**Kick-off: folding hexacopter for training and light industry**

Flying schools and inspection firms run fleets of mid-size drones, carry them in estate cars and pay for every repair. They need a six-rotor aircraft that packs small and survives student landings. We plan 3,000 a year.

**Flight**
- Wheelbase 1,000 mm. Payload 3 kg, take-off limit 12 kg.
- Ready to fly without payload: 8 kg at most, pack included.
- Full thrust is 40 N a rotor; the airframe must bear it.
- At least 12 minutes' hover with full payload, using 80% of the pack.

**Transport and handling**
- Packed, it stands on its own landing gear within 650 × 600 × 600 mm, pack in place.
- One person readies it in two minutes without tools, and changes the pack in one.

**What it must fit**
- Customers' packs: 6S, 22.2 V, 16 Ah, 88 × 178 × 54 mm, 1.95 kg, XT90 plug.
- Customers' spare motors: four M3 holes on a 25 mm circle.
- Payload adapters: four M3 screws from below on a 60 mm square, 250 mm clear above the ground, with 12 V at 20 W.

**Environment and abuse**
- Rain, dust, −10 to 40 °C. The electronics in the body are to be closed to IP65.
- Landings at three times the weight, at the take-off limit, level on the landing gear.
- An arm, motor, propeller or leg can be changed with hand tools.

**Money**
Parts and assembly should cost under €900 without the pack, for a selling price near €1,800.

**Means**
We have our own moulding, machining, sheet-metal and assembly departments. Regular suppliers cover tooling, castings, forgings, extrusions, pressings, rubber and foam, wood and laminate, circuit boards, composite tube, springs and coatings.

## Design

## What the numbers demand

- **Thrust.** Six rotors at 40 N, leaning 8°, lift 238 N. The take-off limit weighs 118 N, so the ratio is 2.0.
- **Landing.** 12 kg × 9.81 × 3 = 353 N, or 88 N on each of four legs.
- **Mass.** Pack, motors, controllers, arm tubes and avionics take about 3.9 kg. At 8 kg, about 4 kg is left for the rest.

## Where six long arms go

| Choice | Option | At the brief's limits | Result |
|---|---|---|---|
| Fold | Level, round the body | Motors end √(144² + 363²) = 391 mm from the centre: over 780 mm across | Too wide |
| | Upward | Hinge at 424 mm + 363 mm = 787 mm | Too high |
| | Downward | Uses the height that the payload needs anyway | Chosen |
| Lock | Cross pin 50 mm from the hinge | 0.1 mm of play becomes 0.7 mm at the motor | Rattles and wears |
| | Threaded sleeve with a cone | Takes up the play | Chosen |
| Structure | Two plates and a separate box | Clamps, spacers and a second sealed shell | More pieces to buy and fit |
| | One moulded hull | Hinges, box and bosses in one piece | Chosen |
| Propeller | 15 inch | 20% more current than 18 inch: about 11.7 minutes | Too short |
| | 18 inch | About 38 mm between neighbours | Chosen |
| | 20 inch | 508 mm, on rotors 495 mm apart | Collide |

The arms rise 8° in flight and hang 80° below level when folded. Blades folded back, the aircraft is then about 557 × 494 × 523 mm, and the pods clear the floor by about 37 mm.

## Holding an arm without play

The tube swings up into a threaded hood that is open below. Thrust presses it against the hood's roof: 40 N × 363 mm = 14.5 N m about the hinge. If the roof bears at its tip, 50 mm out, it takes 290 N and the M4 hinge screw 250 N.

At that tip the 25 × 1 mm carbon tube bears 40 × 313 / 435 mm³ = 29 MPa, where woven carbon breaks at several hundred. An aluminium tube of that size would add about 170 g over six arms.

A sleeve on a 33 × 4 mm thread holds the tube up. Its cone rides on the hood's tip, and an O-ring in its tail resists unscrewing. After about four turns it slides out along the tube and frees the arm. Two O-rings at the hinge, squeezed by a quarter, brake the fall.

## Rotors

Hover power is T^1.5 / √(2ρA), with 0.65 assumed for the propeller and 0.85 for the drive. With 3 kg aboard that is about 55 A in all, and 12.8 Ah lasts 14.0 minutes.

| Per motor | Needed | Available |
|---|---|---|
| Hover at 12 kg | 0.45 N m | 0.6 N m lasting, at 24 A |
| 40 N at 6,500 rpm | 0.90 N m | 1.0 N m, at 40 A |

A bought 4216 outrunner of 380 rpm/V on two ball bearings drives the propeller directly. The controller sits below it in the pod, pressed onto an aluminium floor plate in the rotor's wash. Each blade pulls at an estimated 670 N at full speed, so hub and strap hold both ends of its pivot screw.

## A dry hull that carries the arms

The hinge pockets open downward and lie outside the sealed room. Six walls join them into a ring, and two floor beams cross above the legs, so the 2 mm canopy carries no arm loads. It squeezes a 3 mm sponge gasket into a 2 mm gap. Split grommets seal the arm leads, and a membrane vent serves the barometer.

## Pack, payload and legs

The pack is strapped to a tray that slides in at the tail. Two sprung pins lock it. If both stayed out when pulled, both hands would be free, but forgotten there, they would let the pack slide out in flight. Only the left one therefore stays out; the right one has no rest position and springs back, which costs a hand while the tray is drawn. The tray passes the folded tail arms by about 2.5 mm a side.

In carbon, tray and payload platform would be some 130 g lighter. The mass limit doesn't need that, so the cost aim decides for 2 mm aluminium.

A leg leans 20°, which puts its socket's mouth 125 mm inboard of the skid. If the skid slides freely, 88.3 N × 125 mm / 227 mm³ = 49 MPa in the 16 × 1.5 mm tube; 6061-T6 yields at 240 MPa.

## Current and leads

The pack feeds a 200 A fuse and a power board with six XT60 outlets. Power and signal leads run inside each tube, with 40 mm of slack coiled there for the fold. Two converters give 5 V for the avionics and 12 V, 2 A for the payload.

## Processes at 3,000 a year

| Pieces | Material | Process, and what it asks |
|---|---|---|
| Body | PA6-GF30 | Moulded; pockets open below, flats on the threads, hinge holes drilled in a jig |
| Side frames, tees | PA6-GF30 | Moulded, cored to even walls; leg seats in the frames drilled |
| Sleeves, pods | PA6-GF30 | Moulded; holes, threads and tube seats machined where draft would spoil the fit |
| Arm roots | Aluminium 6061-T6 | Machined from bar, then anodised; glass beads in the glue keep the tube's carbon off the metal |
| Blades, two hands | PA6-GF30 | Moulded, then paired by weight |
| Canopy; lens | ASA; PC | Moulded |
| Motor and floor plates, straps | Aluminium 5052-H32 | Stamped: 18,000 of each repay the dies |
| Platform, tray, nose plate | Aluminium 5052-H32 | Laser-cut: flat, and too few for a die |
| Hubs | Aluminium A380 | Die-cast, then drilled and tapped |
| Legs, skids | Aluminium 6061-T6 | Sawn tube |
| Gasket, damping pad | Foam | Die-cut |
| Cushions | Foam | Moulded round a mandrel |
| Deck | Phenolic laminate | Routed; insulates, and is clear to compass and radio |
| Power board | FR4 | Four layers of heavy copper |

Arm tubes, motors, controllers, avionics, connectors and fasteners are bought.

## Build and service

1. Fit inserts, lens and sockets to the body, then side frames, landing gear and platform.
2. Bond and rivet the roots into the tubes, hang the arms, and add sleeves and pods.
3. Fit the motors and controllers, and draw the leads through.
4. Fit power board, deck and avionics, then gasket, canopy, propellers and pack.

An arm comes off with its hinge screw once its plugs are pulled under the canopy. Motors, propellers and legs are held by screws.

## Check against the brief

| Target | Verdict |
|---|---|
| 3,000 a year | Processes chosen for it; capacity to machine 18,000 each of arm roots, sleeves and pods to be worked out |
| Wheelbase 1,000 mm | Met: 1,001 mm at the motor seats |
| 3 kg payload, 12 kg limit | Met: 7.4 + 3 = 10.4 kg |
| 8 kg ready to fly | Met on the mass budget: 7.4 kg; first aircraft to be weighed |
| 40 N a rotor | Tube 29 MPa; hood and hinge to be tested |
| 12 minutes' hover | Estimated 14.0; to be tested |
| Packed size | Met: 557 × 494 × 523 mm |
| Two minutes to ready, one for the pack | No tools needed; times to be tested |
| Pack, motor and payload patterns | Met: tray and XT90 inlet for the 88 × 178 × 54 mm pack; four M3 on a 25 mm circle; four M3 on a 60 mm square |
| 250 mm clear | Met: 292 mm under the screw heads |
| 12 V, 20 W | Converter gives 24 W; to be tested hot |
| IP65, −10 to 40 °C | To be tested |
| Landing at three times the weight | Leg 49 MPa; moulded sockets and screws to be tested |
| Repair with hand tools | Met; root, tube and pod are riveted and changed as one |
| €900 | Not costed, which must be done before release; moulded hull, aluminium plates and stamped parts serve it, machined arm roots work against it |

Trade-offs, the first two still open:

- **The XT90 plug carries 90 A for long; six motors at full thrust draw about 195 A.** The autopilot allows more than 90 A for 2 s at most, so full thrust is for short manoeuvres. That is still over twice the plug's rating: its maker must confirm the 2 s, or the autopilot's limit must come down.
- **The pod drains but isn't sealed.** It relies on a potted controller and sealed plugs. I expect about 81 °C at the controller at rated torque. Its maker's limit isn't in yet; if that is lower, the floor plate needs cooling fins. The pod must also be tried in rain and dust.
- **The hull flexes.** I expect the motors to rise about 6 mm at full thrust.

One weak spot that must still be tested:

- **A dropped arm lands on the root's heel.** With the loosest hinge rings I estimate 100 MPa in the neck of a moulded one. Moist PA6-GF30 breaks at little more, and a cracked root could lose its arm in flight, so the roots are machined from aluminium 6061-T6, which yields at 240 MPa. That adds about 110 g over six arms. The stiffer root also strikes the hull's fins harder, so root and fins need a drop test before the first aircraft is sold.

design.py (build123d, millimetres) builds the pieces and their assembly, and ends with product, the parts list, where each made piece names the folder of its shop programs. Its other words: bodies: what moves as one, the first standing still; joins: how the copies of a body hold; joints: a tree, each at 0 in the pose drawn; after: joints that move first; holds_by: the pair that keeps a setting, or hand, or load; stops: copies that meet at the end of a range; cables: drawn only; order: each copy with the way it comes from, and how far; show: about six seconds of the product at work; comes_out: pulls right out; carries: the load of its use; yearly: how many are made in a year; spec: the ratings, loads, sizes and flows of such a product; drives: what moves each axis; tools: tool points with their payload; balances: it walks, flies, swims or balances. Part 1 of 3:

FILE: design.py
"""Folding hexacopter with a 1000 mm wheelbase: nose toward -y, six arms that fold down like an umbrella."""

import math
from functools import cache

from build123d import *


UP = (Align.CENTER, Align.CENTER, Align.MIN)
DOWN = (Align.CENTER, Align.CENTER, Align.MAX)
CUT = Mode.SUBTRACT
SIDES = (1, -1)
DRAFT, LEAST_DRAFT = 1, 0.6  # degrees: where a moulded face is given no other, and on tall ribs
SLOPE, LEAST_SLOPE = (math.tan(math.radians(angle)) for angle in (DRAFT, LEAST_DRAFT))
M3_CLEAR, M4_CLEAR = 3.2, 4.3
M3_INSERT_HOLE, M4_INSERT, M8_INSERT = 4, (5.6, 8), (9.6, 12.7)  # heat-set inserts: the hole that they are melted into, and their length

# Body: heights from its underside, plan at its widest line
BODY_Z = 413
FLOOR, CREASE, RIM = 2.5, 26, 47.5
WALL = 3.5  # at the crease
HULL_LEAN, SHOULDER_LEAN = 10, 2.5  # how far the walls have drawn in at the underside
RIM_IN = (RIM - CREASE) * SLOPE
HALF_HULL = [(0, -153), (36, -150.5), (47, -136), (100.5, -101), (104, 0), (91, 101), (45, 138), (33.5, 150), (0, 153)]
HULL = HALF_HULL + [(-x, y) for x, y in HALF_HULL[-2:0:-1]]
END_Y = HALF_HULL[-1][1]
SHOULDER_R, SHOULDER_HALF, SHOULDER_ROOT, SHOULDER_ROOT_HALF, SHOULDER_ROUND = 154.5, 27.5, 80, 44.5, 2.5
SHOULDER = [(SHOULDER_ROOT, -SHOULDER_ROOT_HALF), (SHOULDER_R, -SHOULDER_HALF), (SHOULDER_R, SHOULDER_HALF), (SHOULDER_ROOT, SHOULDER_ROOT_HALF)]
POCKET_R0, POCKET_R1, POCKET_HALF, POCKET_H, POCKET_WALL = 114, 151, 13.2, 43, 2.5  # hinge pocket, open below
STOP_R, STOP_T, STOP_GAP = 134.3, 4.4, 10  # two fins in the pocket, on which the root's heel lands flat at the end of the fold
RIB_T, RIB_H, RIB_RING, GUSSET_R, GUSSET_H = 2, 5, 36, 84, 32  # floor ribs
BRACE_AT, BRACE_T, BRACE_WINDOW = 107.5, 2.6, (20, 10)  # six walls join the pockets into a ring, which takes the arms' moments
BEAM_T, BEAM_H, BEAM_LOW, BEAM_DIP = 2.6, 26, 14, (20, 55)  # a rib across the floor over each pair of legs, lower where the leads cross it
KEY_X, KEY_Y = (89, 97, 100.5), -85  # two fins that fit under the canopy's nose, but not under its narrower tail
NUT_FLATS, NUT_SLOT, NUT_WALL = 7, (16.7, 23.6), 2  # a slot under each cheek keeps the hinge screw's nut from turning
GROMMET_R, GROMMET_SLOT, GROMMET_LIP = 122, (20, 11), 2  # slot in the pocket's roof, which an XT60 plug passes
ARM_LEADS = [(3.4, 2.2, -1.2, "red"), (3.4, -2.2, -1.2, "black"), (2.4, 0, 2.6, "white")]  # diameter, across, up
COIL_AT, COIL_R, COIL_PITCH, COIL_TURNS = 72, 7.5, 72, 3  # the leads lie coiled in the tube, with 40 mm to give for the fold
CANOPY_SCREW_R, CANOPY_BOSS_Z, BOSS_D = 145, 55, 8
GRILLE, GRILLE_PITCH, GRILLE_W, GRILLE_TOP, GRILLE_DEEP = 9, 5.4, 2.6, 22, 1.5  # blind grooves in the nose
BADGE_W, BADGE_H, BADGE_T, BADGE_Z = 27, 14, 1, 35
LENS_TOP, LENS_FOOT, LENS_H = 24, 14, 19
BEZEL_W, BEZEL_H = 3.5, 1.5
INLET_Y, INLET_Z, INLET_RECESS, INLET_WALL, INLET_SCREWS = 144, 11.5, (44, 21), 3, 33
XT90, XT60, XT30 = (22, 11.5), (15.5, 8), (10.2, 5.2)  # Amass plug faces, long and short side
PLUG_GRIP = 0.02  # plugs and their sprung pins are this much larger than their sockets, all round
PAYLOAD_AT = (0, -92)  # 12 V socket in the floor
BREATHER_AT, BREATHER_HOLE, BREATHER_D = (0, 70), 3, 10  # lets the barometer feel the air outside
GASKET_GAP, GASKET_T, GASKET_W = 2, 3, 4
FRAME_SEAT, M3_WASHER, M4_WASHER = FLOOR + 1.3, (7, M3_CLEAR, 0.5), (9, M4_CLEAR, 0.8)  # washers: outside, bore, thickness

# Canopy: heights from its rim
CANOPY_Z = BODY_Z + RIM + GASKET_GAP
CANOPY_WALL, SKIRT_LEAN, CAP_LEAN = 2, 11, 20
WING_TOP, WING_ALONG, WING_ACROSS = 52, 385, 210  # height and the two radii of the side panels
SPINE_TOP, SPINE_ALONG, SPINE_ACROSS = 60.5, 347, 160
SPINE_HALF, SPINE_END_HALF, SPINE_FLANK = 42.5, 34.5, 41
CAP_H, CAP_FALL = 14.5, 7  # shoulder caps: height at the screw, degrees of fall outward
CANOPY_SEAT, CREASE_ROUND = 12.5, 1.5
CANOPY_FLOAT = 0.5  # all round each screw and its washer, as the two plastics shrink and swell differently

# Arms: x along the tube from above the hinge screw, z square to it
ARMS = 6
ARM_R, ARM_H, DIHEDRAL, FOLD = 142, 27, 8, 88
PIN_DROP, PIN_D, PIN_L, PIN_HEAD_AT = 16.5, 4, 50, 27.3
PIN_BORE, CSK_D = 4.1, 9
HEAD_SIDE = (-1, -1, 1, -1, -1, 1)  # the cheek of each shoulder that a driver can reach
TUBE_D, TUBE_WALL, TUBE_L, TUBE_AT = 25, 1, 325, 6
ROOT_W, ROOT_BACK, EYE_W, EYE_R, HEEL, SPIGOT_L, ROOT_BORE = 25.2, 4, 23, 6.6, 14.5, 37, 18
HINGE_RING = (10, 2)  # an O-ring at each side of the eye, squeezed by a quarter against the pocket's wall, brakes the arm as it falls
ROOT_RIVET_AT = 30  # under the sleeve: it clocks the tube to the hinge and backs up the glue
COLLAR_AT, COLLAR_D = 16, 37
HOOD_D, HOOD_TIP_D, HOOD_SHELL_AT, HOOD_TAPER_AT, HOOD_END, HOOD_LIP = 30, 28, 42, 46, 50, 6.8
HOOD_BORE, HOOD_BORE_DROP = 25.4, 0.18  # the tube has room at its sides and lies against the roof
THREAD_D, THREAD_PITCH, THREAD_CREST, THREAD_AT, THREAD_TURNS = 33, 4, 1, 19.5, 4  # 60 degree trapezoid, right hand
THREAD_PLAY = 0.3
THREAD_FLAT = 15.3  # flats at the parting line
SLEEVE_D, SLEEVE_TAIL_D, SLEEVE_L, SLEEVE_GRIP, SLEEVE_CONE, SLEEVE_BAND = 38.5, 31.5, 47, 28, 36, 40
GRIPS, GRIP_AT, GRIP_W, GRIP_DEEP, GRIP_RIBS, GRIP_RIB_ANGLE = 6, 4.5, 14, 0.5, 4, 8.5  # sunk, finely ribbed pads round the sleeve
SLEEVE_RESERVE, SLEEVE_CLEAR = 1.5, 50  # tight on its cone this far short of the collar; slid this far out it lets the arm fold
SLEEVE_AT = COLLAR_AT + SLEEVE_RESERVE
SLEEVE_BORE = 25.2  # with the cone behind the thread
RELIEF_AT, RELIEF_END = 17.5, 23.5  # thread run-out, as the thread is cut and not moulded
RING_CORD, RING_GROOVE_D, RING_GROOVE_W, RING_AT = 1.5, 27.5, 2, 41.5

# Motor pod: origin where the motor's axis meets the tube's
MOTOR_AT = 363
POD_D, POD_LOW, POD_RIM, POD_WALL, POD_NECK = 60, -13.5, 9, 2.7, (-33.5, 8)
POD_RIB_NECK, POD_RIB_T, POD_RIBS = (-41, 13), 2.4, (-6, 0, 6)  # gussets between cup and socket
SOCKET_D, SOCKET_MOUTH, POD_LUGS, POD_LUG_Z, RIVET_AT = 29.2, -76, (-67, -51), -18.3, -58
TUBE_END = TUBE_AT + TUBE_L - MOTOR_AT
LUG_HALF, SLIT, POD_WINDOW = 6, 1.5, 9
LEAD_WAY_D, LEAD_WAY_Z = 17.6, -2.5  # from pod to tube; an XT60 plug passes
DRAIN_D, DRAIN_AT = 3, -25  # at the pod's lowest end
SEAT_STOCK = (0.06, 0.46)  # the tube's seat is cored with draft and bored true: stock a side at mouth and shoulder
PLATE_D, PLATE_T, PLATE_Z, PLATE_NECK, PLATE_SCREW_R = 56.6, 2, 6.5, (-30, 8.5), 23.5
PLATE_CORNER, CLINCH_HOLE, RIVET_HOLE = 3, 4.2, 3.1
MOTOR_PCD, MOTOR_PCD_SMALL = 25, 16  # four M3 on 25 mm; the slots take 16 and 19 mm bases too
LEAD_R, LEAD_SLOT = 22, (15, 5)
BUSH_LIP, GUARD_Z = 1.3, 1  # the motor's lead guard squeezes the bush's upper lip
PHASE_D, PHASES = 3.4, (-4.8, 0, 4.8)  # three 14 AWG motor leads, side by side
BULLET_D, BULLET_L, BULLET_SLEEVE = 3.5, 6, (4.5, 8)  # their plugs, whose pins are as thick as an XT60's
ESC, ESC_AT, ESC_STEP = (37, 24, 16), -1.5, (25.2, 16, 7.5)  # the controller, and its low end with the motor's three sockets
ESC_Z = POD_LOW + PLATE_T
GAP_PAD = (34, 11, 2.5)  # squeezed to 2 under the motor plate, it presses the controller onto the floor plate, which the rotor's wash cools

# Blind rivets through pod and tube, and through tube and root
BLIND_RIVET_D = 3  # body diameter
POD_RIVET_GRIP, ROOT_RIVET_GRIP = 2.5, 4.25  # stacks that they are set in
BLIND_RIVET_HEAD = 6.3  # head diameter
BLIND_RIVET_RIM = 0.45  # thickness of the head's rim, over the sheet
BLIND_RIVET_CROWN = 1.3  # height of the head over the sheet
BLIND_RIVET_SINK = 0.0  # depth of the 120 degree countersink, 0 for a dome head
BLIND_RIVET_BULB = 4.3  # diameter of the set blind end
BLIND_RIVET_MANDREL = 2  # mandrel diameter
RIVET_SEAT = TUBE_D / 2 - TUBE_WALL + POD_RIVET_GRIP

# Motor 4216: heights from its base
BELL_D, BELL_LOW, BELL_TOP, PROP_SEAT, MOTOR_BASE = 49, 5, 29.5, 28.5, 4
VENTS, VENT, VENT_Z, VENT_SLANT = 24, (1.4, 4.4), 24.7, 55  # slanted slits round the top of the bell
FEET_D, STATOR_D, STACK, STACK_AT, SHAFT_D, PILOT_D = 40, 42, 16, 6.5, 5, 4
BEARING_D, BEARING_W, BEARINGS_AT = 11, 5, (1.5, 18)  # two 685ZZ

# Propeller, 18 inch
PROP_D, PIVOT_R, HUB_SCREW_R = 457, 11.5, 6
HUB_T, BLADE_T, STRAP_T, BLADE_EYE, PILLAR_R = 5, 5.8, 2, 7.5, 3.6
HUB_CORNERS, HUB_ROUND = (12.5, 23), 5.5  # of the lozenge
BUSH_D, BLADE_GAP = 5, 0.8 * RING_CORD  # the pivot screw is tight on a bush, and a squeezed O-ring under the blade sets the friction
PILLAR_H = BLADE_GAP + BLADE_T
BLADE_FOLD = 90
# from the pivot, leading edge, trailing edge, thickness, pitch angle, height of the leading edge, share of the shank's full section
BLADE = [(0, 7.2, -7.2, 5.6, 0, 0, 1), (10, 7.6, -7.6, 5.6, 0, 0, 1), (22, 9.5, -10, 4.6, 8, 1.2, 0.5), (41, 14.5, -23.5, 3.4, 16, 3.8, 0),
         (100, 12, -18.5, 2.5, 13, 3.4, 0), (160, 8.5, -13.5, 1.8, 10.5, 3.2, 0), (PROP_D / 2 - PIVOT_R, 5.5, -8.5, 1.2, 8, 3, 0)]
BLADE_SHAPE = [(0.04, 0.6, 0.65), (0.15, 0.92, 0.95), (0.35, 1, 1), (0.65, 0.72, 1), (0.87, 0.36, 0.93), (1, 0, 0.5)]  # along the chord, thickness of aerofoil and of shank
BLADE_EDGE = 0.8

# Landing gear: a leg's z runs up it from the skid's axis
SKID_X, SKID_D, SKID_WALL, SKID_L = 218, 20, 1.5, 364
CUSHION_D, CUSHION_L = 30, 102
SKID_Z = CUSHION_D / 2
LEG_Y, LEG_D, LEG_WALL, LEG_L, LEG_AT, SPLAY = 57, 16, 1.5, 388, 18.5, 20
TEE_L, TEE_H, TEE_WALL, TEE_SLIT = 36, 36, 2.8, 2
TEE_SCREWS = [(-13, 31, LUG_HALF), (13, 31, LUG_HALF), (0, 14, 8)]  # along the skid, up, half the grip

# Side frames: x from the aircraft's middle, heights from the body's underside
LEG_MOUTH, LEG_SOCKET_D, LEG_LUG = 366, 22, (15.5, 376)
POST_HALF, FRAME_LOW = 12.5, -117
POST_INNER = [(54.5, 0), (54.5, -11), (69.5, -34), (73, -58), (73, FRAME_LOW)]
POST_OUTER = [(88, FRAME_LOW), (87.5, -92), (81.5, -64), (81.5, -50), (87, -22), (87, 0)]
POST_CELLS, CELL_PITCH, CELL_AT = 4, 13.3, -100.5
SEAT_CELLS, SEAT_WEB, LEG_COLLAR, LEG_CORE = [(-53, -40), (-37.5, -23.5), (-20, -13)], 2.4, 6, 7.6  # the leg bears on a web along its seat and a thick rib at its end
RAIL_X0, RAIL_X1, RAIL_H, RAIL_NOSE, RAIL_TAIL = 73, 84, 10, -112, 112
GROOVE_X, GROOVE_H = 76.6, 2.5  # the tray is narrow enough to pass between the folded tail arms
MOUTH_X, MOUTH_H, MOUTH_L = 79, 7, 11  # the groove's flared mouth
RAIL_CORE_X, RAIL_CORE, RAIL_CORES = 79.8, (2.4, 7), [(-109, -70), (-68, -46), (-44, -1), (1, 44), (46, 68), (70, 84), (101, 105)]  # slots in the rail's underside
RAIL_Z = FRAME_LOW + RAIL_H / 2
KNOB_Y, KNOB_SEAT, KNOB_THREAD, KNOB_PIN, KNOB_TRAVEL, KNOB_D = 93, 91, 13, 4, 5, 19
KNOB_BOSS_D = 15
FOOT_SCREWS_X = (60, 77)  # two rows, so that a side load on the skid doesn't pry them
FRAME_SCREWS = [(x, s * LEG_Y + t * 7) for x in FOOT_SCREWS_X for s in SIDES for t in SIDES]
PLATFORM_SCREWS = [(84, s * LEG_Y + t * 7) for s in SIDES for t in SIDES]
PILOT_HOLE = 2.3  # for the platform's thread-forming screws

# Plates and battery
SHEET_T = 2
PLATFORM = (178, 146)
PAYLOAD_HOLES = 60  # four M3 clinch nuts on a square, for a gimbal's adapter, which is screwed on from below
TRAY_HALF, TRAY_NOSE, TRAY_TAIL = GROOVE_X - 0.4, -109, 111
TRAY_Z = BODY_Z + RAIL_Z - SHEET_T / 2 - 0.15
BATTERY, BATTERY_Y = (88, 178, 54), 6
BALANCE_SOCKET = (20, 6, 5.8)  # JST XH, seven poles, for the charger
STRAP_W, STRAP_BAND, STRAPS_Y = 20, 1.2, (-55, 62)

# Electronics
BOARD, BOARD_CORNER, BOARD_T, BOARD_Z = (116, 104), 5, 1.6, 10
STANDOFFS, STANDOFF_H = [(s * 26, t * 44) for s in SIDES for t in SIDES], 35
OUTLETS = [(48, 0), (48, 28), (-48, 28), (-48, 0), (-48, -28), (48, -28)]  # one XT60 for each arm, in the arms' order
XT60_PINS, XT90_PINS, XT60_BASE, XT60_NOSE, XT60_PLUG = 7.2, 11, 8, 7.5, 16
SOLDER_HOLE = 4.5
FEED_X, FEED_Y, FUSE_PITCH, FUSE_BLADE = 11, 40, 30, 1  # MIDI fuse, ISO 8820-5
TERMINALS = [(FEED_X, FEED_Y), (-FEED_X, FEED_Y), (FEED_X, FEED_Y - FUSE_PITCH)]  # plus, minus, and plus behind the fuse
TERMINAL, TERMINAL_HOLE, M6_CLEAR = (13, 13, 11), 6, 6.4
LUG_W, LUG_T, LUG_REACH, LUG_TUBE, LUG_BORE, LUG_BARREL = 11, 2, 20.5, 6.8, 4.8, 9  # ring terminal, 10 mm2
BOARD_PLUGS = {"5 V": (12, -47), "12 V": (-12, -47)}
DECK_Z = BODY_Z + BOARD_Z + BOARD_T + STANDOFF_H
DECK_HALF, DECK_NOSE, DECK_TAIL, DECK_TONGUE = 32, -122, 143, 15
DECK_SLOT_Y = -53
PILOT, PAD, PAD_T = (44, 72, 16), (40, 66, 4), 3
SIGNAL_PLUG, SIGNAL_PITCH, SIGNAL_DEEP, SIGNAL_OUT = (8, 4.5), 14, 4, 2
GNSS_D, GNSS_H, GNSS_Y = 50, 15, -93
RECEIVER, RECEIVER_Y = (24, 40, 11), 80
LAMP, LAMP_Y = (22, 14, 11), 134  # under the deck, behind the lens


def inset(points, by):
    """A counter-clockwise polygon with every side moved in."""
    moved = []
    for a, b, c in zip(points[-1:] + points[:-1], points, points[1:] + points[:1]):
        n, m = (Vector(p[1] - q[1], q[0] - p[0]).normalized() for p, q in ((a, b), (b, c)))
        corner = Vector(b) + (n + m) * by / (1 + n.dot(m))
        moved.append((corner.X, corner.Y))
    return moved


def outline(points, plane):
    with BuildSketch(plane) as sketch:
        with BuildLine():
            Polyline(*points, close=True)
        make_face()
    return sketch.sketch


def drafted(sketch, amount, angle=DRAFT):
    """Prisms on the sketch's faces, whose sides lean in by angle."""
    prisms = []
    for face in sketch.faces():
        pull = face.normal_at() * math.copysign(1, amount)
        prism = Solid.extrude(face, pull * abs(amount))
        sides = prism.faces().filter_by(lambda f: abs(f.normal_at().dot(pull)) < 0.01)
        prisms.append(prism.draft(sides, Plane(face.center(), z_dir=pull), angle))
    return Part(prisms)


def round_the_body():
    return [Rot(0, 0, 360 / ARMS * k) for k in range(ARMS)]


def keyed(size, plane, more=0.0):
    """The face of an XT plug: two corners are cut off so that it goes in one way only."""
    with BuildSketch(plane) as sketch:
        Rectangle(size[0] + 2 * more, size[1] + 2 * more)
        chamfer(sketch.vertices().group_by(Axis.X)[-1], 0.3 * size[1])
    return sketch.sketch


ARM_IN_BODY = Pos(ARM_R, 0, ARM_H) * Rot(0, -DIHEDRAL, 0)
PIN = (ARM_IN_BODY * Pos(0, 0, -PIN_DROP)).position
NUT_TOP = PIN.Z + 0.6 * NUT_FLATS
FOLDED_IN_BODY = Pos(PIN) * Rot(0, FOLD - DIHEDRAL, 0) * Pos(0, 0, PIN_DROP)
ROOT_END = Plane((-EYE_R, 0, -TUBE_D / 2), z_dir=(TUBE_D, 0, ROOT_BACK - EYE_R))  # the root's back runs into its heel without a notch, and leans clear of the fins
INLET_IN_BODY = Plane((0, INLET_Y - INLET_WALL, INLET_Z), x_dir=(-1, 0, 0), z_dir=(0, 1, 0))  # the cut corners, which mark minus, lie toward -x
LEG_IN_FRAME = Pos(SKID_X, 0, SKID_Z - BODY_Z) * Rot(0, -SPLAY, 0)


# ---------------------------------------------------------------- body

def hull_outline(z, by):
    p = inset(HULL, by)
    with BuildSketch(Plane.XY.offset(z)) as sketch:
        with BuildLine():
            for k in range(0, len(p), 4):  # nose, sides and tail are arcs
                ThreePointArc(p[k - 1], p[k], p[k + 1])
                Polyline(p[k + 1], p[k + 2], p[k + 3])
        make_face()
    return sketch.sketch


def shoulder_outline(z, by, rounded):
    with BuildSketch(Plane.XY.offset(z)) as sketch:
        Polygon(*inset(SHOULDER, by), align=None)
        if rounded:
            fillet(sketch.vertices().group_by(Axis.X)[-1], SHOULDER_ROUND)
    return sketch.sketch


def tub_levels(lean, wall):
    """Heights and insets of the body's outside, or with a wall, of its inside."""
    if not wall:
        return [(0, lean), (CREASE, 0), (RIM, RIM_IN)]
    floor = FLOOR * wall / WALL
    return [(floor, lean * (1 - floor / CREASE) + 0.9 * wall), (CREASE, wall), (RIM + 1, wall - RIM_IN)]


@cache
def hull(wall=0.0):
    with BuildPart() as part:
        loft([hull_outline(z, by) for z, by in tub_levels(HULL_LEAN, wall)], ruled=True)
    return part.part


@cache
def tub(wall=0.0):
    with BuildPart() as shoulder:
        loft([shoulder_outline(z, by, not wall) for z, by in tub_levels(SHOULDER_LEAN, wall)], ruled=True)
    with BuildPart() as part:
        add(hull(wall))
        with PolarLocations(0, ARMS):
            add(shoulder.part)
    return part.part


def thread_turn(radius, crest, depth, start, sweep_angle):
    """One run of the lock thread about x: its crest at radius, its middle at x = start where it is on top."""
    flank = depth * math.tan(math.radians(30))
    with BuildPart() as turn:
        with BuildLine() as path:
            Helix(THREAD_PITCH, THREAD_PITCH * sweep_angle / 360, radius)
        with BuildSketch(Plane.XZ):
            Polygon((radius - depth, -crest / 2 - flank), (radius, -crest / 2), (radius, crest / 2), (radius - depth, crest / 2 + flank), align=None)
        sweep(path=path.line, is_frenet=True)
    on_top = Plane((start, 0, 0), x_dir=(0, 0, 1), z_dir=(1, 0, 0)).location
    return on_top * Pos(0, 0, -THREAD_PITCH * sweep_angle / 720) * Rot(0, 0, -sweep_angle / 2) * turn.part


@cache
def hood():
    """The threaded stub that the tube swings up into; flats at its sides let the thread leave the mould."""
    back, r = COLLAR_AT - 5.5, HOOD_D / 2
    with BuildPart() as collar:
        with Locations((back, 0, 0)):
            Cylinder(COLLAR_D / 2, COLLAR_AT - back, rotation=(0, 90, 0), align=UP)
        extrude(outline([(COLLAR_AT, 0), (COLLAR_AT - 4, -20), (COLLAR_AT + 1, -20), (COLLAR_AT + 1, 0)], Plane.XZ), amount=20, both=True, mode=CUT)
    with BuildPart() as part:
        with BuildSketch(Plane.XZ):
            Polygon((back, 0), (back, -r), (HOOD_TAPER_AT, -r), (HOOD_END, -HOOD_TIP_D / 2), (HOOD_END, 0), align=None)
        revolve(axis=Axis.X)
        chamfer(part.edges().group_by(Axis.X)[-1], 0.3)
        for k in range(THREAD_TURNS):
            add(thread_turn(THREAD_D / 2, THREAD_CREST, THREAD_D / 2 - r + 0.3, THREAD_AT + k * THREAD_PITCH, 220))
        with BuildSketch(Plane.YZ):
            flat = [(THREAD_FLAT - 0.25, -HOOD_LIP - 2), (THREAD_FLAT, 0), (THREAD_FLAT - 0.5, 20)]
            Polygon(*flat, *[(-y, z) for y, z in flat[::-1]], align=None)
        extrude(amount=HOOD_END + 1, mode=Mode.INTERSECT)
        add(collar.part)
        with BuildSketch(Plane.XZ):  # the tip is a half shell; the collar runs out below the lips
            Polygon((HOOD_SHELL_AT - 0.5, -0.3), (HOOD_SHELL_AT - 2.5, -HOOD_LIP), (COLLAR_AT - 2, -HOOD_LIP), (back - 1, -r), (back - 1, -20), (HOOD_END + 1, -20), (HOOD_END + 1, -0.3), align=None)
        extrude(amount=20, both=True, mode=CUT)
    return part.part


def eye_block(width):
    """The arm root's eye and heel."""
    r, front, heel, top = EYE_R, TUBE_AT - 0.7, -PIN_DROP - HEEL, -4
    with BuildPart() as block:
        with BuildSketch(Plane.XZ):
            with BuildLine():
                arc = CenterArc((0, -PIN_DROP), r, -40, 40 + math.degrees(math.acos(front / r)))
                Polyline(arc @ 1, (front, top), (-r, top), (-r, heel), (-2.5, heel), arc @ 0)
            make_face()
        extrude(amount=width / 2, both=True)
    return block.part


@cache
def hinge_pocket():
    """The room for one arm root: a pocket in the shoulder, the channel under the hood and two slots for a nut, all open below."""
    r = HOOD_BORE / 2
    with BuildPart() as fins:
        with BuildSketch(Plane.XY.offset(PIN.Z + 2), mode=Mode.PRIVATE) as feet:
            with Locations(*[(STOP_R - STOP_T / 2, s * (STOP_GAP + POCKET_HALF) / 2) for s in SIDES]):
                Rectangle(STOP_T, POCKET_HALF)
        add(drafted(feet.sketch, POCKET_H, -DRAFT))
        add(FOLDED_IN_BODY * eye_block(3 * POCKET_HALF), mode=CUT)
    with BuildPart() as part:
        with BuildSketch(Plane.XY.offset(-1), mode=Mode.PRIVATE) as pocket:
            with Locations(((POCKET_R0 + POCKET_R1) / 2, 0)):
                Rectangle(POCKET_R1 - POCKET_R0, 2 * POCKET_HALF)
        add(drafted(pocket.sketch, POCKET_H + 1))
        add(fins.part, mode=CUT)
        mouth = POCKET_HALF + 0.6  # leads the two rings in
        extrude(outline([(mouth, 0), (mouth - 1, 2), (1 - mouth, 2), (-mouth, 0)], Plane.YZ.offset(STOP_R)), amount=SHOULDER_R - STOP_R)
        with BuildSketch(Plane(ARM_IN_BODY * Pos(0, 0, -HOOD_BORE_DROP) * Plane.YZ.offset(3).location)):
            with BuildLine():
                ThreePointArc((r, 0), (0, r), (-r, 0))
                Polyline((-r, 0), (-r - 40 * SLOPE, -40), (r + 40 * SLOPE, -40), (r, 0))
            make_face()
        extrude(amount=HOOD_END + 5)
        with BuildSketch(Plane.XY.offset(NUT_TOP), mode=Mode.PRIVATE) as slots:
            with Locations(*[(PIN.X, s * sum(NUT_SLOT) / 2) for s in SIDES]):
                Rectangle(NUT_FLATS + 0.2, NUT_SLOT[1] - NUT_SLOT[0])
        add(drafted(slots.sketch, -NUT_TOP - 1, -DRAFT / 2))
        with BuildSketch(Plane.XY.offset(POCKET_H)):
            with Locations((GROMMET_R, 0)):
                SlotOverall(*GROMMET_SLOT, rotation=90)
        extrude(amount=POCKET_WALL)
    return part.part


@cache
def shoulder_inside():
    """What stands inside one shoulder: the pocket's walls, two gussets and the walls round the nut's slots."""
    back, half = POCKET_R0 - POCKET_WALL, POCKET_HALF + POCKET_WALL
    with BuildPart() as part:
        with BuildSketch(mode=Mode.PRIVATE) as housing:
            with Locations(((back + SHOULDER_R + 2) / 2, 0)):
                Rectangle(SHOULDER_R + 2 - back, 2 * half)
        add(drafted(housing.sketch, POCKET_H + POCKET_WALL))
        with BuildSketch(Plane.YZ.offset(RIB_RING * 0.9)):
            with Locations(*[(s * (half - 2.2), 0) for s in SIDES]):
                Trapezoid(RIB_T + 0.6, GUSSET_H, 89.3, align=(Align.CENTER, Align.MIN))
        gussets = extrude(amount=back + 2 - RIB_RING * 0.9, mode=Mode.PRIVATE)
        side = outline([(0, 0), (back + 2, 0), (back + 2, GUSSET_H - 1), (GUSSET_R, FLOOR + RIB_H), (0, FLOOR + RIB_H)], Plane.XZ)
        add(gussets & extrude(side, amount=half + 2, both=True, mode=Mode.PRIVATE))
        wall, top = PIN.X - NUT_FLATS / 2 - NUT_WALL, NUT_TOP + NUT_WALL
        extrude(outline([(wall - 0.3, 0), (SHOULDER_R, 0), (SHOULDER_R, top), (wall, top)], Plane.XZ), amount=SHOULDER_HALF + 3, both=True)
    return part.part


def upright_rib(profile, thickness):
    """A rib along x that stands on the body's underside and thins toward its top."""
    height, reach = max(z for _, z in profile), max(abs(x) for x, _ in profile)
    with BuildPart() as rib:
        with BuildSketch(Plane.YZ):
            Trapezoid(thickness + height * LEAST_SLOPE, height + 1, 90 - LEAST_DRAFT, align=(Align.CENTER, Align.MIN))
        extrude(amount=reach + 1, both=True)
        extrude(outline(profile, Plane.XZ), amount=thickness, both=True, mode=Mode.INTERSECT)
    return rib.part


@cache
def stiffeners():
    """The ring of braces and the two floor beams."""
    half, top, (low, high) = BRACE_AT * math.tan(math.pi / ARMS) - POCKET_HALF, POCKET_H + POCKET_WALL, BEAM_DIP
    beam = [(BRACE_AT, 0), (BRACE_AT, BEAM_H), (high, BEAM_H), (low, BEAM_LOW)]
    with BuildPart() as part:
        for turn in round_the_body():
            add(turn * Pos(0, BRACE_AT) * upright_rib([(-half, 0), (half, 0), (half, top), (-half, top)], BRACE_T))
        with Locations(*[(0, s * LEG_Y) for s in SIDES]):
            add(upright_rib(beam + [(-x, z) for x, z in beam[::-1]], BEAM_T))
    return part.part


def canopy_keys():
    (inner, outer, wall), under_gasket = KEY_X, RIM - 2.5
    with BuildPart() as keys:
        with Locations((0, KEY_Y)):
            add(upright_rib([(inner - 1, 1), (wall - HULL_LEAN, 1), (wall, CREASE), (wall, under_gasket), (outer, under_gasket), (outer - 1, CANOPY_BOSS_Z), (inner, CANOPY_BOSS_Z)], RIB_T))
        mirror(about=Plane.YZ)
    return keys.part


def brace_window():
    """The way for the two main leads through the tail brace, in line with the inlet."""
    with BuildPart() as window:
        with BuildSketch(Plane.XZ.offset(BRACE_T - BRACE_AT)):
            with Locations((0, INLET_Z)):
                RectangleRounded(*BRACE_WINDOW, 3.5)
        extrude(amount=BRACE_AT - BRACE_T - INLET_Y + INLET_WALL, taper=-LEAST_DRAFT)
    return window.part


def lens_notch(plane, more=0.0):
    return outline(inset([(-LENS_FOOT / 2, RIM - LENS_H), (LENS_FOOT / 2, RIM - LENS_H), (LENS_TOP / 2, RIM), (-LENS_TOP / 2, RIM)], -more), plane)


def frame_screws():
    return [(s * x, y) for s in SIDES for x, y in FRAME_SCREWS]


def hinge_heads():
    return [turn * Pos(PIN.X, side * PIN_HEAD_AT, PIN.Z) * Rot(-90 * side, 0, 0) for turn, side in zip(round_the_body(), HEAD_SIDE)]


@cache
def body_moulding():
    """The body as it leaves the mould."""
    with BuildPart() as room:
        add(tub(WALL))
        with PolarLocations(0, ARMS):
            add(shoulder_inside(), mode=CUT)
        add(stiffeners(), mode=CUT)
        add(brace_window())
        with BuildSketch(Plane.XZ):
            with Locations((RIB_RING, 0)):
                Trapezoid(RIB_T + 0.6, FLOOR + RIB_H + 0.5, 88, align=(Align.CENTER, Align.MIN))
        revolve(axis=Axis.Z, mode=CUT)
        with Locations(*STANDOFFS):
            Cone(BOSS_D / 2 + 0.2, BOSS_D / 2, BOARD_Z, align=UP, mode=CUT)
        with Locations(*frame_screws()):
            Cone(5.3, 5, FRAME_SEAT, align=UP, mode=CUT)
        with BuildSketch(Plane.XZ.offset(INLET_WALL - INLET_Y)):  # flat wall for the power inlet
            Trapezoid(INLET_RECESS[0] + 6, INLET_RECESS[1] + 3, 88, align=(Align.CENTER, Align.MIN))
        extrude(amount=-12, mode=CUT)
        with BuildSketch(Plane.XZ.offset(INLET_WALL - INLET_Y)):
            with Locations((0, FLOOR)):
                Trapezoid(INLET_SCREWS + 9, INLET_Z, 92, align=(Align.CENTER, Align.MIN))
        extrude(amount=5)
    with BuildPart() as grille:
        with Locations((0, -END_Y, 0)):
            with GridLocations(GRILLE_PITCH, 0, GRILLE, 1):
                Box(GRILLE_W, 30, GRILLE_TOP, align=UP)
        with Locations((0, GRILLE_DEEP, 0)):
            add(hull(), mode=CUT)
    with BuildPart() as bezel:
        extrude(lens_notch(Plane.XZ.offset(2 - END_Y), BEZEL_W + 0.6), amount=-2 - BEZEL_H, taper=10)
        split(bisect_by=Plane.XY.offset(RIM), keep=Keep.BOTTOM)
    with BuildPart() as body:
        add(tub())
        add(bezel.part)
        with PolarLocations(0, ARMS):
            add(ARM_IN_BODY * hood())
        add(room.part, mode=CUT)
        add(canopy_keys())
        with Locations((0, 0, POCKET_H + 1)):
            with PolarLocations(CANOPY_SCREW_R, ARMS):
                Cone(BOSS_D / 2 + 0.2, BOSS_D / 2, CANOPY_BOSS_Z - POCKET_H - 1, align=UP)
        with PolarLocations(0, ARMS):
            add(hinge_pocket(), mode=CUT)
        with Locations((0, 0, CANOPY_BOSS_Z)):
            with PolarLocations(CANOPY_SCREW_R, ARMS):
                Hole(M3_INSERT_HOLE / 2, 8)
        with Locations(*[(x, y, BOARD_Z) for x, y in STANDOFFS]):
            Hole(M3_INSERT_HOLE / 2, BOARD_Z - FLOOR)
        with Locations(*frame_screws()):
            Cylinder(M4_CLEAR / 2, FRAME_SEAT, align=UP, mode=CUT)
        with Locations(BREATHER_AT):
            Cylinder(BREATHER_HOLE / 2, FLOOR, align=UP, mode=CUT)
        add(grille.part, mode=CUT)
        with BuildSketch(Plane.XZ.offset(END_Y - BADGE_T)):
            with Locations((0, BADGE_Z)):
                RectangleRounded(BADGE_W + 0.4, BADGE_H + 0.4, 2.2)
        extrude(amount=3, mode=CUT)
        extrude(lens_notch(Plane.XZ.offset(-END_Y)), amount=5, mode=CUT)
        extrude(lens_notch(Plane.XZ.offset(-END_Y), 1.2), amount=-BEZEL_H, mode=CUT)
        with BuildSketch(Plane.XZ.offset(-INLET_Y)):
            Trapezoid(INLET_RECESS[0], INLET_RECESS[1], 84, align=(Align.CENTER, Align.MIN))
        extrude(amount=-12, mode=CUT)
        extrude(keyed(XT90, INLET_IN_BODY, 0.2), amount=INLET_WALL, mode=CUT)
        with BuildSketch(INLET_IN_BODY):
            with GridLocations(INLET_SCREWS, 0, 2, 1):
                Circle(M3_CLEAR / 2)
        extrude(amount=INLET_WALL, mode=CUT)
        extrude(keyed(XT30, Plane(PAYLOAD_AT), 1.45), amount=FLOOR, mode=CUT)
    return body.part


@cache
def make_body():
    with BuildPart() as body:
        add(body_moulding())
        with Locations(*hinge_heads()):
            Cylinder(PIN_BORE / 2, PIN_HEAD_AT + NUT_SLOT[0] + 1, align=DOWN, mode=CUT)
            with Locations((0, 0, 1 - CSK_D / 2)):
                Cone(1, CSK_D / 2 + 3, CSK_D / 2 + 2, align=UP, mode=CUT)
    return body.part


def rim_outline(z, by):
    with BuildSketch() as sketch:
        add(hull_outline(0, by))
        with PolarLocations(0, ARMS):
            add(shoulder_outline(0, by, by < SHOULDER_ROUND))
    return Pos(0, 0, z) * sketch.sketch


def make_gasket():
    """Flat ring of soft closed-cell EPDM sponge (ASTM D1056 2A1), self-adhesive below, which the canopy's thin rim squeezes all round"""
    with BuildPart() as gasket:
        extrude(rim_outline(0, RIM_IN), amount=GASKET_T)
        extrude(rim_outline(0, RIM_IN + GASKET_W), amount=GASKET_T, mode=CUT)
    return gasket.part


def make_lens():
    """Origin on the body's underside, below the lens's flange."""
    with BuildPart() as lens:
        extrude(lens_notch(Plane.XZ, -0.15), amount=WALL - RIM_IN)
        extrude(lens_notch(Plane.XZ, 1), amount=-1.2)
        with Locations((0, 0, RIM - 0.15)):
            Box(2 * LENS_TOP, 10, 3, align=UP, mode=CUT)
        extrude(lens_notch(Plane.XZ.offset(WALL - RIM_IN), -1.9), amount=-2.4, taper=3, mode=CUT)
    return lens.part


def make_badge():
    with BuildPart() as badge:
        with BuildSketch():
            RectangleRounded(BADGE_W, BADGE_H, 2)
        extrude(amount=BADGE_T)
    return badge.part


# ---------------------------------------------------------------- canopy

def spine_section(y, wall):
    top = SPINE_TOP - SPINE_ALONG + math.sqrt((SPINE_ALONG - wall) ** 2 - y * y)
    half = SPINE_HALF - (SPINE_HALF - SPINE_END_HALF) * (y / END_Y) ** 2 - 0.3 * wall
    edge, flank = top - half**2 / (2 * SPINE_ACROSS), 18
    foot = edge - flank * math.tan(math.radians(SPINE_FLANK))
    with BuildSketch(Plane.XZ.offset(-y)) as sketch:
        with BuildLine():
            ThreePointArc((half, edge), (0, top), (-half, edge))
            Polyline((-half, edge), (-half - flank, foot), (half + flank, foot), (half, edge))
        make_face()
    return sketch.sketch


@cache
def dome(wall=0.0):
    """The canopy's outside, or with a wall, the room under it."""
    low, high = -1 if wall else 0, SPINE_TOP + 3
    skirt, cap = (lambda z, t=math.radians(lean): RIM_IN + z * math.tan(t) + wall / math.cos(t) for lean in (SKIRT_LEAN, CAP_LEAN))
    reach, fall = 112, math.tan(math.radians(CAP_FALL))
    with BuildPart() as shoulder:
        loft([outline(inset(SHOULDER, cap(z)), Plane.XY.offset(z)) for z in (low, 26)])
        split(bisect_by=Plane((CANOPY_SCREW_R, 0, CAP_H - wall), z_dir=(fall, 0, 1)), keep=Keep.BOTTOM)
        if not wall:
            fillet(shoulder.edges().filter_by(lambda edge: edge.center().Z > 1 and edge.center().X > SHOULDER_ROOT + 20), SHOULDER_ROUND)
    with BuildPart() as part:
        with BuildSketch(Plane((0, 0, WING_TOP - WING_ALONG), x_dir=(1, 0, 0), z_dir=(0, -1, 0)).rotated((30, 0, 0))):
            edge = WING_ALONG - WING_ACROSS + math.sqrt((WING_ACROSS - wall) ** 2 - reach**2)
            with BuildLine():
                ThreePointArc((reach, edge), (0, WING_ALONG - wall), (-reach, edge))
                Polyline((-reach, edge), (-reach, 300), (reach, 300), (reach, edge))
            make_face()
        revolve(axis=Axis((0, 0, WING_TOP - WING_ALONG), (-1, 0, 0)), revolution_arc=60)
        loft([spine_section(y, wall) for y in range(-156, 157, 52)])
        loft([hull_outline(z, skirt(z)) for z in (low, high)], mode=Mode.INTERSECT)
        if not wall:
            fillet(part.edges().filter_by(lambda edge: edge.bounding_box().min.Z > 1), CREASE_ROUND)
        with PolarLocations(0, ARMS):
            add(shoulder.part)
    return part.part


@cache
def make_canopy():
    boss_z = BODY_Z + CANOPY_BOSS_Z - CANOPY_Z
    with BuildPart() as room:
        add(dome(CANOPY_WALL))
        with BuildSketch(Plane.XY.offset(boss_z)):
            with PolarLocations(CANOPY_SCREW_R + 4, ARMS):
                SlotCenterToCenter(8, BOSS_D + 2)
        extrude(amount=CAP_H, taper=-2, mode=CUT)
    with BuildPart() as canopy:
        add(dome())
        with BuildSketch():  # brow over the lens
            with Locations((0, END_Y - 1)):
                RectangleRounded(LENS_TOP + 2 * BEZEL_W + 1, 5.5, 1.5)
        extrude(amount=2.5, taper=15)
        add(room.part, mode=CUT)
        with Locations((0, 0, CANOPY_SEAT)):
            with PolarLocations(CANOPY_SCREW_R, ARMS):
                Cone(M3_WASHER[0] / 2 + CANOPY_FLOAT, M3_WASHER[0] / 2 + CANOPY_FLOAT + 0.2, 4, align=UP, mode=CUT)
                Hole(M3_CLEAR / 2 + CANOPY_FLOAT, CANOPY_SEAT - boss_z)
    return canopy.part


# ---------------------------------------------------------------- arm

def make_arm_tube():
    with BuildPart() as tube:
        with BuildSketch(Plane.YZ):
            Circle(TUBE_D / 2)
            Circle(TUBE_D / 2 - TUBE_WALL, mode=CUT)
        extrude(amount=TUBE_L)
        with Locations((MOTOR_AT + RIVET_AT - TUBE_AT, 0, 0)):
            Cylinder(RIVET_HOLE / 2, TUBE_D, align=UP, mode=CUT)
        with Locations((ROOT_RIVET_AT - TUBE_AT, 0, 0)):
            Cylinder(RIVET_HOLE / 2, TUBE_D, align=DOWN, mode=CUT)
    return tube.part


def make_arm_root():
    """Machined, then bonded and riveted into the tube. The eye has a boss at each side for an O-ring; the heel ends the fold."""
    end, spigot, bore = TUBE_AT + SPIGOT_L, TUBE_D / 2 - TUBE_WALL - 0.15, ROOT_BORE / 2
    with BuildPart() as root:
        with BuildSketch():
            Polygon((-EYE_R, 0), (end, 0), (end, spigot - 0.8), (end - 1.5, spigot), (TUBE_AT, spigot), (TUBE_AT, TUBE_D / 2 - 0.2), (-EYE_R, TUBE_D / 2 - 0.2), align=None)
        revolve(axis=Axis.X)
        add(eye_block(EYE_W))
        split(bisect_by=ROOT_END)
        with Locations((0, 0, -PIN_DROP)):
            Cylinder(HINGE_RING[0] / 2, ROOT_W, rotation=(90, 0, 0))
        with BuildSketch():  # way for the leads, flared where they bend
            Polygon((-EYE_R, 0), (end, 0), (end, bore), (-1.5, bore), (-ROOT_BACK, bore + 1.6), (-EYE_R, bore + 1.7), align=None)
        revolve(axis=Axis.X, mode=CUT)
        land = [(x, ROOT_RIVET_GRIP - TUBE_D / 2) for x in (end / 2, end)]  # a flat on which the rivet's blind end sets, milled from the spigot's end
        extrude(outline([*land, (end, -bore - 0.45), (end / 2, -bore - 0.45)], Plane.XZ), amount=4.5, both=True)
        with Locations((0, 0, -PIN_DROP)):
            Cylinder(PIN_BORE / 2, ROOT_W + 2, rotation=(90, 0, 0), mode=CUT)
        with Locations((ROOT_RIVET_AT, 0, 0)):
            Cylinder(RIVET_HOLE / 2, TUBE_D, align=DOWN, mode=CUT)
    return root.part


def sleeve_outside():
    r, tail, fall = SLEEVE_D / 2, SLEEVE_TAIL_D / 2, 0.4 / SLEEVE_GRIP
    floor = r - GRIP_DEEP - fall * GRIP_AT
    with BuildPart() as pads:
        with BuildSketch(Plane.XY.offset(GRIP_AT), mode=Mode.PRIVATE) as ends:
            with PolarLocations(r, GRIPS):
                Rectangle(8, GRIP_W)
        add(drafted(ends.sketch, SLEEVE_CONE, -DRAFT))
        with Locations((0, 0, GRIP_AT)):
            Cone(floor, floor - fall * SLEEVE_CONE, SLEEVE_CONE, align=UP, mode=CUT)
            for turn in (360 / GRIPS * k + GRIP_RIB_ANGLE * (i - (GRIP_RIBS - 1) / 2) for k in range(GRIPS) for i in range(GRIP_RIBS)):
                with Locations(Rot(0, 0, turn) * Pos(floor - 0.5, 0, -1) * Rot(0, -math.degrees(fall), 0)):
                    Cone(0.9, 0.8, SLEEVE_CONE, align=UP, mode=CUT)
    with BuildPart() as part:
        with BuildSketch():
            Polygon((0, 0), (SLEEVE_L, 0), (SLEEVE_L, tail - 0.9), (SLEEVE_L - 0.6, tail - 0.3), (SLEEVE_BAND + 0.3, tail - 0.2), (SLEEVE_BAND, tail + 0.2), (SLEEVE_CONE, tail + 0.4),
                    (SLEEVE_GRIP, r - fall * SLEEVE_GRIP), (0, r), align=None)
        revolve(axis=Axis.X)
        add(Rot(0, 90, 0) * pads.part, mode=CUT)
    return part.part


def sleeve_bore():
    """Along the sleeve from its mouth, and radius. The cone rides up the hood's tip, so that the sleeve's tail lifts the tube hard against the hood's roof."""
    minor, major, tip = HOOD_D / 2 + THREAD_PLAY, THREAD_D / 2 + THREAD_PLAY, HOOD_END - SLEEVE_AT
    slope, beyond = (HOOD_D - HOOD_TIP_D) / 2 / (HOOD_END - HOOD_TAPER_AT), SLEEVE_RESERVE + 0.5
    return [(0, major + 0.2), (major + 0.2 - minor, minor), (HOOD_TAPER_AT - SLEEVE_AT - THREAD_PLAY / slope, minor),
            (tip + beyond, HOOD_TIP_D / 2 - slope * beyond), (tip + beyond + 1, SLEEVE_BORE / 2), (SLEEVE_L, SLEEVE_BORE / 2)]


@cache
def make_sleeve():
    major = THREAD_D / 2 + THREAD_PLAY
    with BuildPart() as sleeve:
        add(sleeve_outside())
        with BuildSketch():
            Polygon((0, 0), (SLEEVE_L, 0), *sleeve_bore()[::-1], align=None)
            with Locations((RELIEF_AT, 0)):
                Rectangle(RELIEF_END - RELIEF_AT, major + 0.05, align=Align.MIN)
            with Locations((RING_AT, 0)):
                Rectangle(RING_GROOVE_W, RING_GROOVE_D / 2, align=(Align.CENTER, Align.MIN))
        revolve(axis=Axis.X, mode=CUT)
        for k in range(-1, THREAD_TURNS + 1):
            add(thread_turn(major, THREAD_CREST + THREAD_PLAY, 1.8, THREAD_AT - SLEEVE_AT + k * THREAD_PITCH, 360), mode=CUT)
    return sleeve.part


def teardrop(d, neck, z):
    """A circle that runs on in two tangents to a flat neck."""
    x, y = neck
    turn = math.atan2(y, x) - math.acos(d / 2 / math.hypot(x, y))
    tangent = (d / 2 * math.cos(turn), d / 2 * math.sin(turn))
    with BuildSketch(Plane.XY.offset(z)) as sketch:
        with BuildLine():
            ThreePointArc((tangent[0], -tangent[1]), (d / 2, 0), tangent)
            Polyline(tangent, (x, y), (x, -y), (tangent[0], -tangent[1]))
        make_face()
    return sketch.sketch


def lug_outline(plane, at, radius, reach):
    """A round screw lug whose drafted sides run up by reach."""
    x, y = at
    with BuildSketch(plane) as sketch:
        with BuildLine():
            ThreePointArc((x - radius, y), (x, y - radius), (x + radius, y))
            Polyline((x + radius, y), (x + radius + 0.12 * reach, y + reach), (x - radius - 0.12 * reach, y + reach), (x - radius, y))
        make_face()
    return sketch.sketch

def tube_seat(stock=(0, 0)):
    """Seat for a 25 mm tube, with a lead-in and a shoulder, and the way for the leads; stock is left at mouth and shoulder."""
    with BuildPart() as seat:
        with BuildSketch():
            Polygon((SOCKET_MOUTH, 0), (TUBE_END, 0), (TUBE_END, TUBE_D / 2 - stock[1]), (SOCKET_MOUTH + 1, TUBE_D / 2 - stock[0]), (SOCKET_MOUTH, TUBE_D / 2 + 0.6), align=None)
        revolve(axis=Axis.X)
        with Locations((TUBE_END, 0, LEAD_WAY_Z)):
            Cylinder(LEAD_WAY_D / 2, 12, rotation=(0, 90, 0))
    return seat.part


def pinch_holes():
    with BuildPart() as holes:
        with Locations(*[Pos(x, LUG_HALF, POD_LUG_Z) * Rot(-90, 0, 0) for x in POD_LUGS]):
            Cylinder(M3_CLEAR / 2, 2 * LUG_HALF, align=DOWN)
            Cylinder(M3_INSERT_HOLE / 2, 4, align=DOWN)
    return holes.part


def pod_moulding():
    """A ring between two aluminium plates, with a socket for the tube."""
    with BuildPart() as room:
        extrude(teardrop(POD_D - 2 * POD_WALL, (PLATE_NECK[0] - 0.2, PLATE_NECK[1] - 1.5), PLATE_Z), amount=ESC_Z - PLATE_Z, taper=DRAFT)
        with BuildSketch(Plane.XY.offset(PLATE_Z)):
            with PolarLocations(PLATE_SCREW_R + 2, 4, 45):
                SlotCenterToCenter(4, 7)
        extrude(amount=ESC_Z - PLATE_Z, taper=-DRAFT, mode=CUT)
        for z, side in ((PLATE_Z, 1), (ESC_Z, -1)):
            extrude(teardrop(PLATE_D + 0.4, (PLATE_NECK[0] - 0.2, PLATE_NECK[1] + 0.1), z), amount=side * SOCKET_D / 2, taper=-DRAFT)
    with BuildPart() as pod:
        for height in (POD_LOW, POD_RIM):
            extrude(teardrop(POD_D, POD_NECK, 0), amount=height, taper=DRAFT)
        fillet(pod.edges().group_by(Axis.Z)[0], 0.4)
        for z in POD_RIBS:
            for side in SIDES:
                extrude(teardrop(POD_D - 1, POD_RIB_NECK, z), amount=side * POD_RIB_T / 2, taper=3)
        with BuildSketch(Plane.YZ.offset(SOCKET_MOUTH)):
            Circle(SOCKET_D / 2)
        extrude(amount=PLATE_NECK[0] + 1.5 - SOCKET_MOUTH)
        for x in POD_LUGS:
            extrude(lug_outline(Plane.XZ, (x, POD_LUG_Z), 4, 7), amount=LUG_HALF, both=True)
        with Locations((RIVET_AT, 0, RIVET_SEAT)):
            Cone(3.4, 3.6, 1, align=UP, mode=CUT)
        add(room.part, mode=CUT)
        add(tube_seat(SEAT_STOCK), mode=CUT)
        with BuildSketch(Plane.YZ.offset(SOCKET_MOUTH)):
            with Locations((0, POD_LUG_Z - 5)):
                Trapezoid(SLIT + 0.4, 12, 89, align=(Align.CENTER, Align.MIN))
        extrude(amount=POD_LUGS[1] + 9 - SOCKET_MOUTH, mode=CUT)
        add(pinch_holes(), mode=CUT)
        with Locations((RIVET_AT, 0, 0)):
            Cylinder(RIVET_HOLE / 2, SOCKET_D, align=UP, mode=CUT)
        with Locations((0, 0, ESC_Z)):
            with PolarLocations(PLATE_SCREW_R, 4, 45):
                Cone(M3_CLEAR / 2, M3_CLEAR / 2 + 0.3, PLATE_Z - ESC_Z, align=UP, mode=CUT)
    return pod.part


def make_pod():
    with BuildPart() as pod:
        add(pod_moulding())
        add(tube_seat(), mode=CUT)
    return pod.part


def plate_outline():
    with BuildSketch() as sketch:
        add(teardrop(PLATE_D, PLATE_NECK, 0))
        fillet(sketch.vertices().group_by(Axis.X)[0], PLATE_CORNER)
    return sketch.sketch


def make_floor_plate():
    """Shuts the pod from below and is the controller's heat sink"""
    with BuildPart() as plate:
        with BuildSketch():
            add(plate_outline())
            with PolarLocations(PLATE_SCREW_R, 4, 45):
                Circle(M3_CLEAR / 2, mode=CUT)
            Circle(POD_WINDOW / 2, mode=CUT)  # the controller's lamp shows through it
            with Locations((DRAIN_AT, 0)):
                Circle(DRAIN_D / 2, mode=CUT)
        extrude(amount=PLATE_T)
    return plate.part


def make_motor_plate():
    with BuildPart() as plate:
        with BuildSketch():
            add(plate_outline())
            with PolarLocations(PLATE_SCREW_R, 4, 45):
                Circle(CLINCH_HOLE / 2, mode=CUT)
            with PolarLocations((MOTOR_PCD + MOTOR_PCD_SMALL) / 4, 4, 45):
                SlotCenterToCenter((MOTOR_PCD - MOTOR_PCD_SMALL) / 2, M3_CLEAR, mode=CUT)
            with Locations((LEAD_R, 0)):
                SlotOverall(*LEAD_SLOT, rotation=90, mode=CUT)
        extrude(amount=PLATE_T)
    return plate.part


# ---------------------------------------------------------------- motor and propeller

def make_motor_base():
    with BuildPart() as base:
        with BuildSketch():
            Circle(FEET_D / 2)
            with PolarLocations(STATOR_D / 2, 4):
                Circle(7.5, mode=CUT)  # air passes between the four feet
            with PolarLocations(MOTOR_PCD / 2, 4, 45):
                Circle(1.5, mode=CUT)
        extrude(amount=MOTOR_BASE)
        with BuildSketch(Plane.XY.offset(GUARD_Z)):  # a fixed guard under the bell's rim, in which the three leads are potted
            with Locations((LEAD_R, 0)):
                SlotOverall(LEAD_SLOT[0] + 1, LEAD_SLOT[1] + 1, rotation=90)
                Rectangle(LEAD_R / 2, LEAD_SLOT[0] - 3, align=(Align.MAX, Align.CENTER))
        extrude(amount=MOTOR_BASE - GUARD_Z)
        with Locations(*[(LEAD_R, y, GUARD_Z) for y in PHASES]):
            Cylinder(PHASE_D / 2, 2, align=UP, mode=CUT)
        Cylinder(8, BEARINGS_AT[1] + BEARING_W, align=UP)
        Cylinder(BEARING_D / 2 - 0.7, BELL_TOP, align=UP, mode=CUT)
        Cylinder(BEARING_D / 2, BEARINGS_AT[0] + BEARING_W, align=UP, mode=CUT)
        with Locations((0, 0, BEARINGS_AT[1])):
            Cylinder(BEARING_D / 2, BEARING_W, align=UP, mode=CUT)
    return base.part


def make_motor_stator():
    """Twelve wound teeth."""
    with BuildPart() as stator:
        with BuildSketch(Plane.XY.offset(STACK_AT)):
            Circle(STATOR_D / 2)
            Circle(STATOR_D / 2 - 1.2, mode=CUT)
            with PolarLocations(STATOR_D / 2, 12, 15):
                Rectangle(5, 1.8, mode=CUT)
            Circle(11.5)
            Circle(8, mode=CUT)
        extrude(amount=STACK)
        with Locations((0, 0, STACK_AT + STACK / 2)):
            with PolarLocations(15.6, 12):
                Box(9, 5.4, STACK + 3.4)
    return stator.part


def make_motor_bearing():
    with BuildPart() as bearing:
        with BuildSketch():
            Circle(BEARING_D / 2)
            Circle(SHAFT_D / 2 + 0.02, mode=CUT)
        extrude(amount=BEARING_W)
    return bearing.part


def make_motor_bell():
    r, dish, roof = BELL_D / 2, BELL_TOP - 2.5, BELL_TOP - 4.5
    with BuildPart() as bell:
        with BuildSketch(Plane.XZ):
            Polygon((0, 0.4), (SHAFT_D / 2 + 1, 0.4), (SHAFT_D / 2 + 1, BEARINGS_AT[0] - 0.05), (SHAFT_D / 2, BEARINGS_AT[0] - 0.05), (SHAFT_D / 2, BEARINGS_AT[1] + BEARING_W + 0.05),
                    (SHAFT_D / 2 + 1, BEARINGS_AT[1] + BEARING_W + 0.05), (SHAFT_D / 2 + 1, roof - 1.5), (9, roof - 1.5), (9, roof), (r - 1.4, roof), (r - 1.4, BELL_LOW), (r - 0.8, BELL_LOW), (r, BELL_LOW + 1.5),
                    (r, VENT_Z - 3), (r - 0.5, VENT_Z - 2.5), (r, VENT_Z - 2), (r, VENT_Z + 2), (r - 0.5, VENT_Z + 2.5), (r, VENT_Z + 3), (r, BELL_TOP - 0.6), (r - 0.6, BELL_TOP), (r - 2.2, BELL_TOP), (r - 4.5, dish),
                    (8.5, dish), (8.5, PROP_SEAT), (PILOT_D / 2 - 0.02, PROP_SEAT), (PILOT_D / 2 - 0.02, PROP_SEAT + 3), (PILOT_D / 2 - 0.5, PROP_SEAT + 3.5), (0, PROP_SEAT + 3.5), align=None)
        revolve(axis=Axis.Z)
        with Locations((0, 0, STACK_AT)):
            with PolarLocations(STATOR_D / 2 + 1.4, 14):
                Box(2, 7, STACK, align=UP)  # fourteen magnets
        with Locations((0, 0, VENT_Z)):
            with PolarLocations(r, VENTS):
                Box(4, *VENT, rotation=(VENT_SLANT, 0, 0), mode=CUT)  # the cooling air is flung out here, and rain can't fall in
        with Locations(*[(s * HUB_SCREW_R, 0, PROP_SEAT) for s in SIDES]):
            Hole(1.5, PROP_SEAT - roof + 1.5)
    return bell.part


def hub_outline(z):
    """Blade pivots on y, screws into the motor on x."""
    with BuildSketch(Plane.XY.offset(z)) as sketch:
        Polygon((HUB_CORNERS[0], 0), (0, HUB_CORNERS[1]), (-HUB_CORNERS[0], 0), (0, -HUB_CORNERS[1]), align=None)
        fillet(sketch.vertices(), HUB_ROUND)
    return sketch.sketch


def hub_casting():
    with BuildPart() as hub:
        extrude(hub_outline(HUB_T), amount=-HUB_T, taper=2)
        with BuildSketch(Plane.XY.offset(HUB_T)):
            SlotCenterToCenter(2 * HUB_SCREW_R, 2 * PILLAR_R)
        extrude(amount=PILLAR_H, taper=2.5)
    return hub.part


def make_prop_hub():
    with BuildPart() as hub:
        add(hub_casting())
        with BuildSketch():
            Circle(PILOT_D / 2)
            with GridLocations(2 * HUB_SCREW_R, 0, 2, 1):
                Circle(M3_CLEAR / 2)
            with GridLocations(0, 2 * PIVOT_R, 1, 2):
                Circle(1.5)  # tapped M3
        extrude(amount=HUB_T + PILLAR_H, mode=CUT)
    return hub.part


def make_prop_strap():
    with BuildPart() as strap:
        with BuildSketch():
            add(hub_outline(0))
            with GridLocations(2 * HUB_SCREW_R, 0, 2, 1):
                Circle(M3_CLEAR / 2, mode=CUT)
            with GridLocations(0, 2 * PIVOT_R, 1, 2):
                Circle(M3_CLEAR / 2, mode=CUT)
        extrude(amount=STRAP_T)
    return strap.part


def blade_edges(row):
    """Leading and trailing edge of one section, across and up."""
    _, lead, trail, _, pitch, rise, _ = row
    return (lead, rise), (trail, rise - (lead - trail) * math.tan(math.radians(pitch)))


def blade_camber(row):
    return 0.03 * (row[1] - row[2]) * (1 - row[6])


def blade_section(row, hand):
    (y0, z0), (y1, z1) = blade_edges(row)
    t, camber, shank = row[3], blade_camber(row), row[6]
    at = lambda f, side, full: (hand * (y0 + f * (y1 - y0)), z0 + f * (z1 - z0) + 4 * camber * f * (1 - f) + side * max(full * t, BLADE_EDGE) / 2)
    shape = [(f, foil + shank * (full - foil)) for f, foil, full in BLADE_SHAPE]
    points = [*(at(f, 1, full) for f, full in shape[::-1]), (hand * y0, z0), *(at(f, -1, full) for f, full in shape)]
    with BuildSketch(Plane.YZ.offset(row[0])) as sketch:
        with BuildLine():
            Spline(*points)
            Polyline(points[-1], (hand * (y1 - BLADE_EDGE / 4), z1), points[0])
        make_face()
    return sketch.sketch


def blade(hand):
    """Origin in the middle of the pivot, tip toward +x. Blades are conditioned, weighed at the tip and paired within 0.02 g; each finished propeller is balanced."""
    with BuildPart() as part:
        loft([blade_section(row, hand) for row in BLADE], ruled=True)
        with BuildSketch():
            Circle(BLADE_EYE)
        extrude(amount=BLADE_T / 2, both=True, taper=2)
        Cylinder(BUSH_D / 2 + 0.1, 2 * BLADE_T, mode=CUT)
    return part.part


def make_blade_ccw():
    return blade(1)


def make_blade_cw():
    return blade(-1)


# ---------------------------------------------------------------- landing gear and battery carrier

def plain_tube(d, wall, length):
    with BuildPart() as tube:
        with BuildSketch():
            Circle(d / 2)
            Circle(d / 2 - wall, mode=CUT)
        extrude(amount=length)
    return tube.part


def make_leg():
    return plain_tube(LEG_D, LEG_WALL, LEG_L)


def make_skid():
    return plain_tube(SKID_D, SKID_WALL, SKID_L)


def make_cushion():
    with BuildPart() as cushion:
        Cylinder(CUSHION_D / 2, CUSHION_L, align=UP)
        fillet(cushion.edges().filter_by(GeomType.CIRCLE), 2.5)
        Hole(SKID_D / 2 - 1)  # stretched onto the skid
    return cushion.part
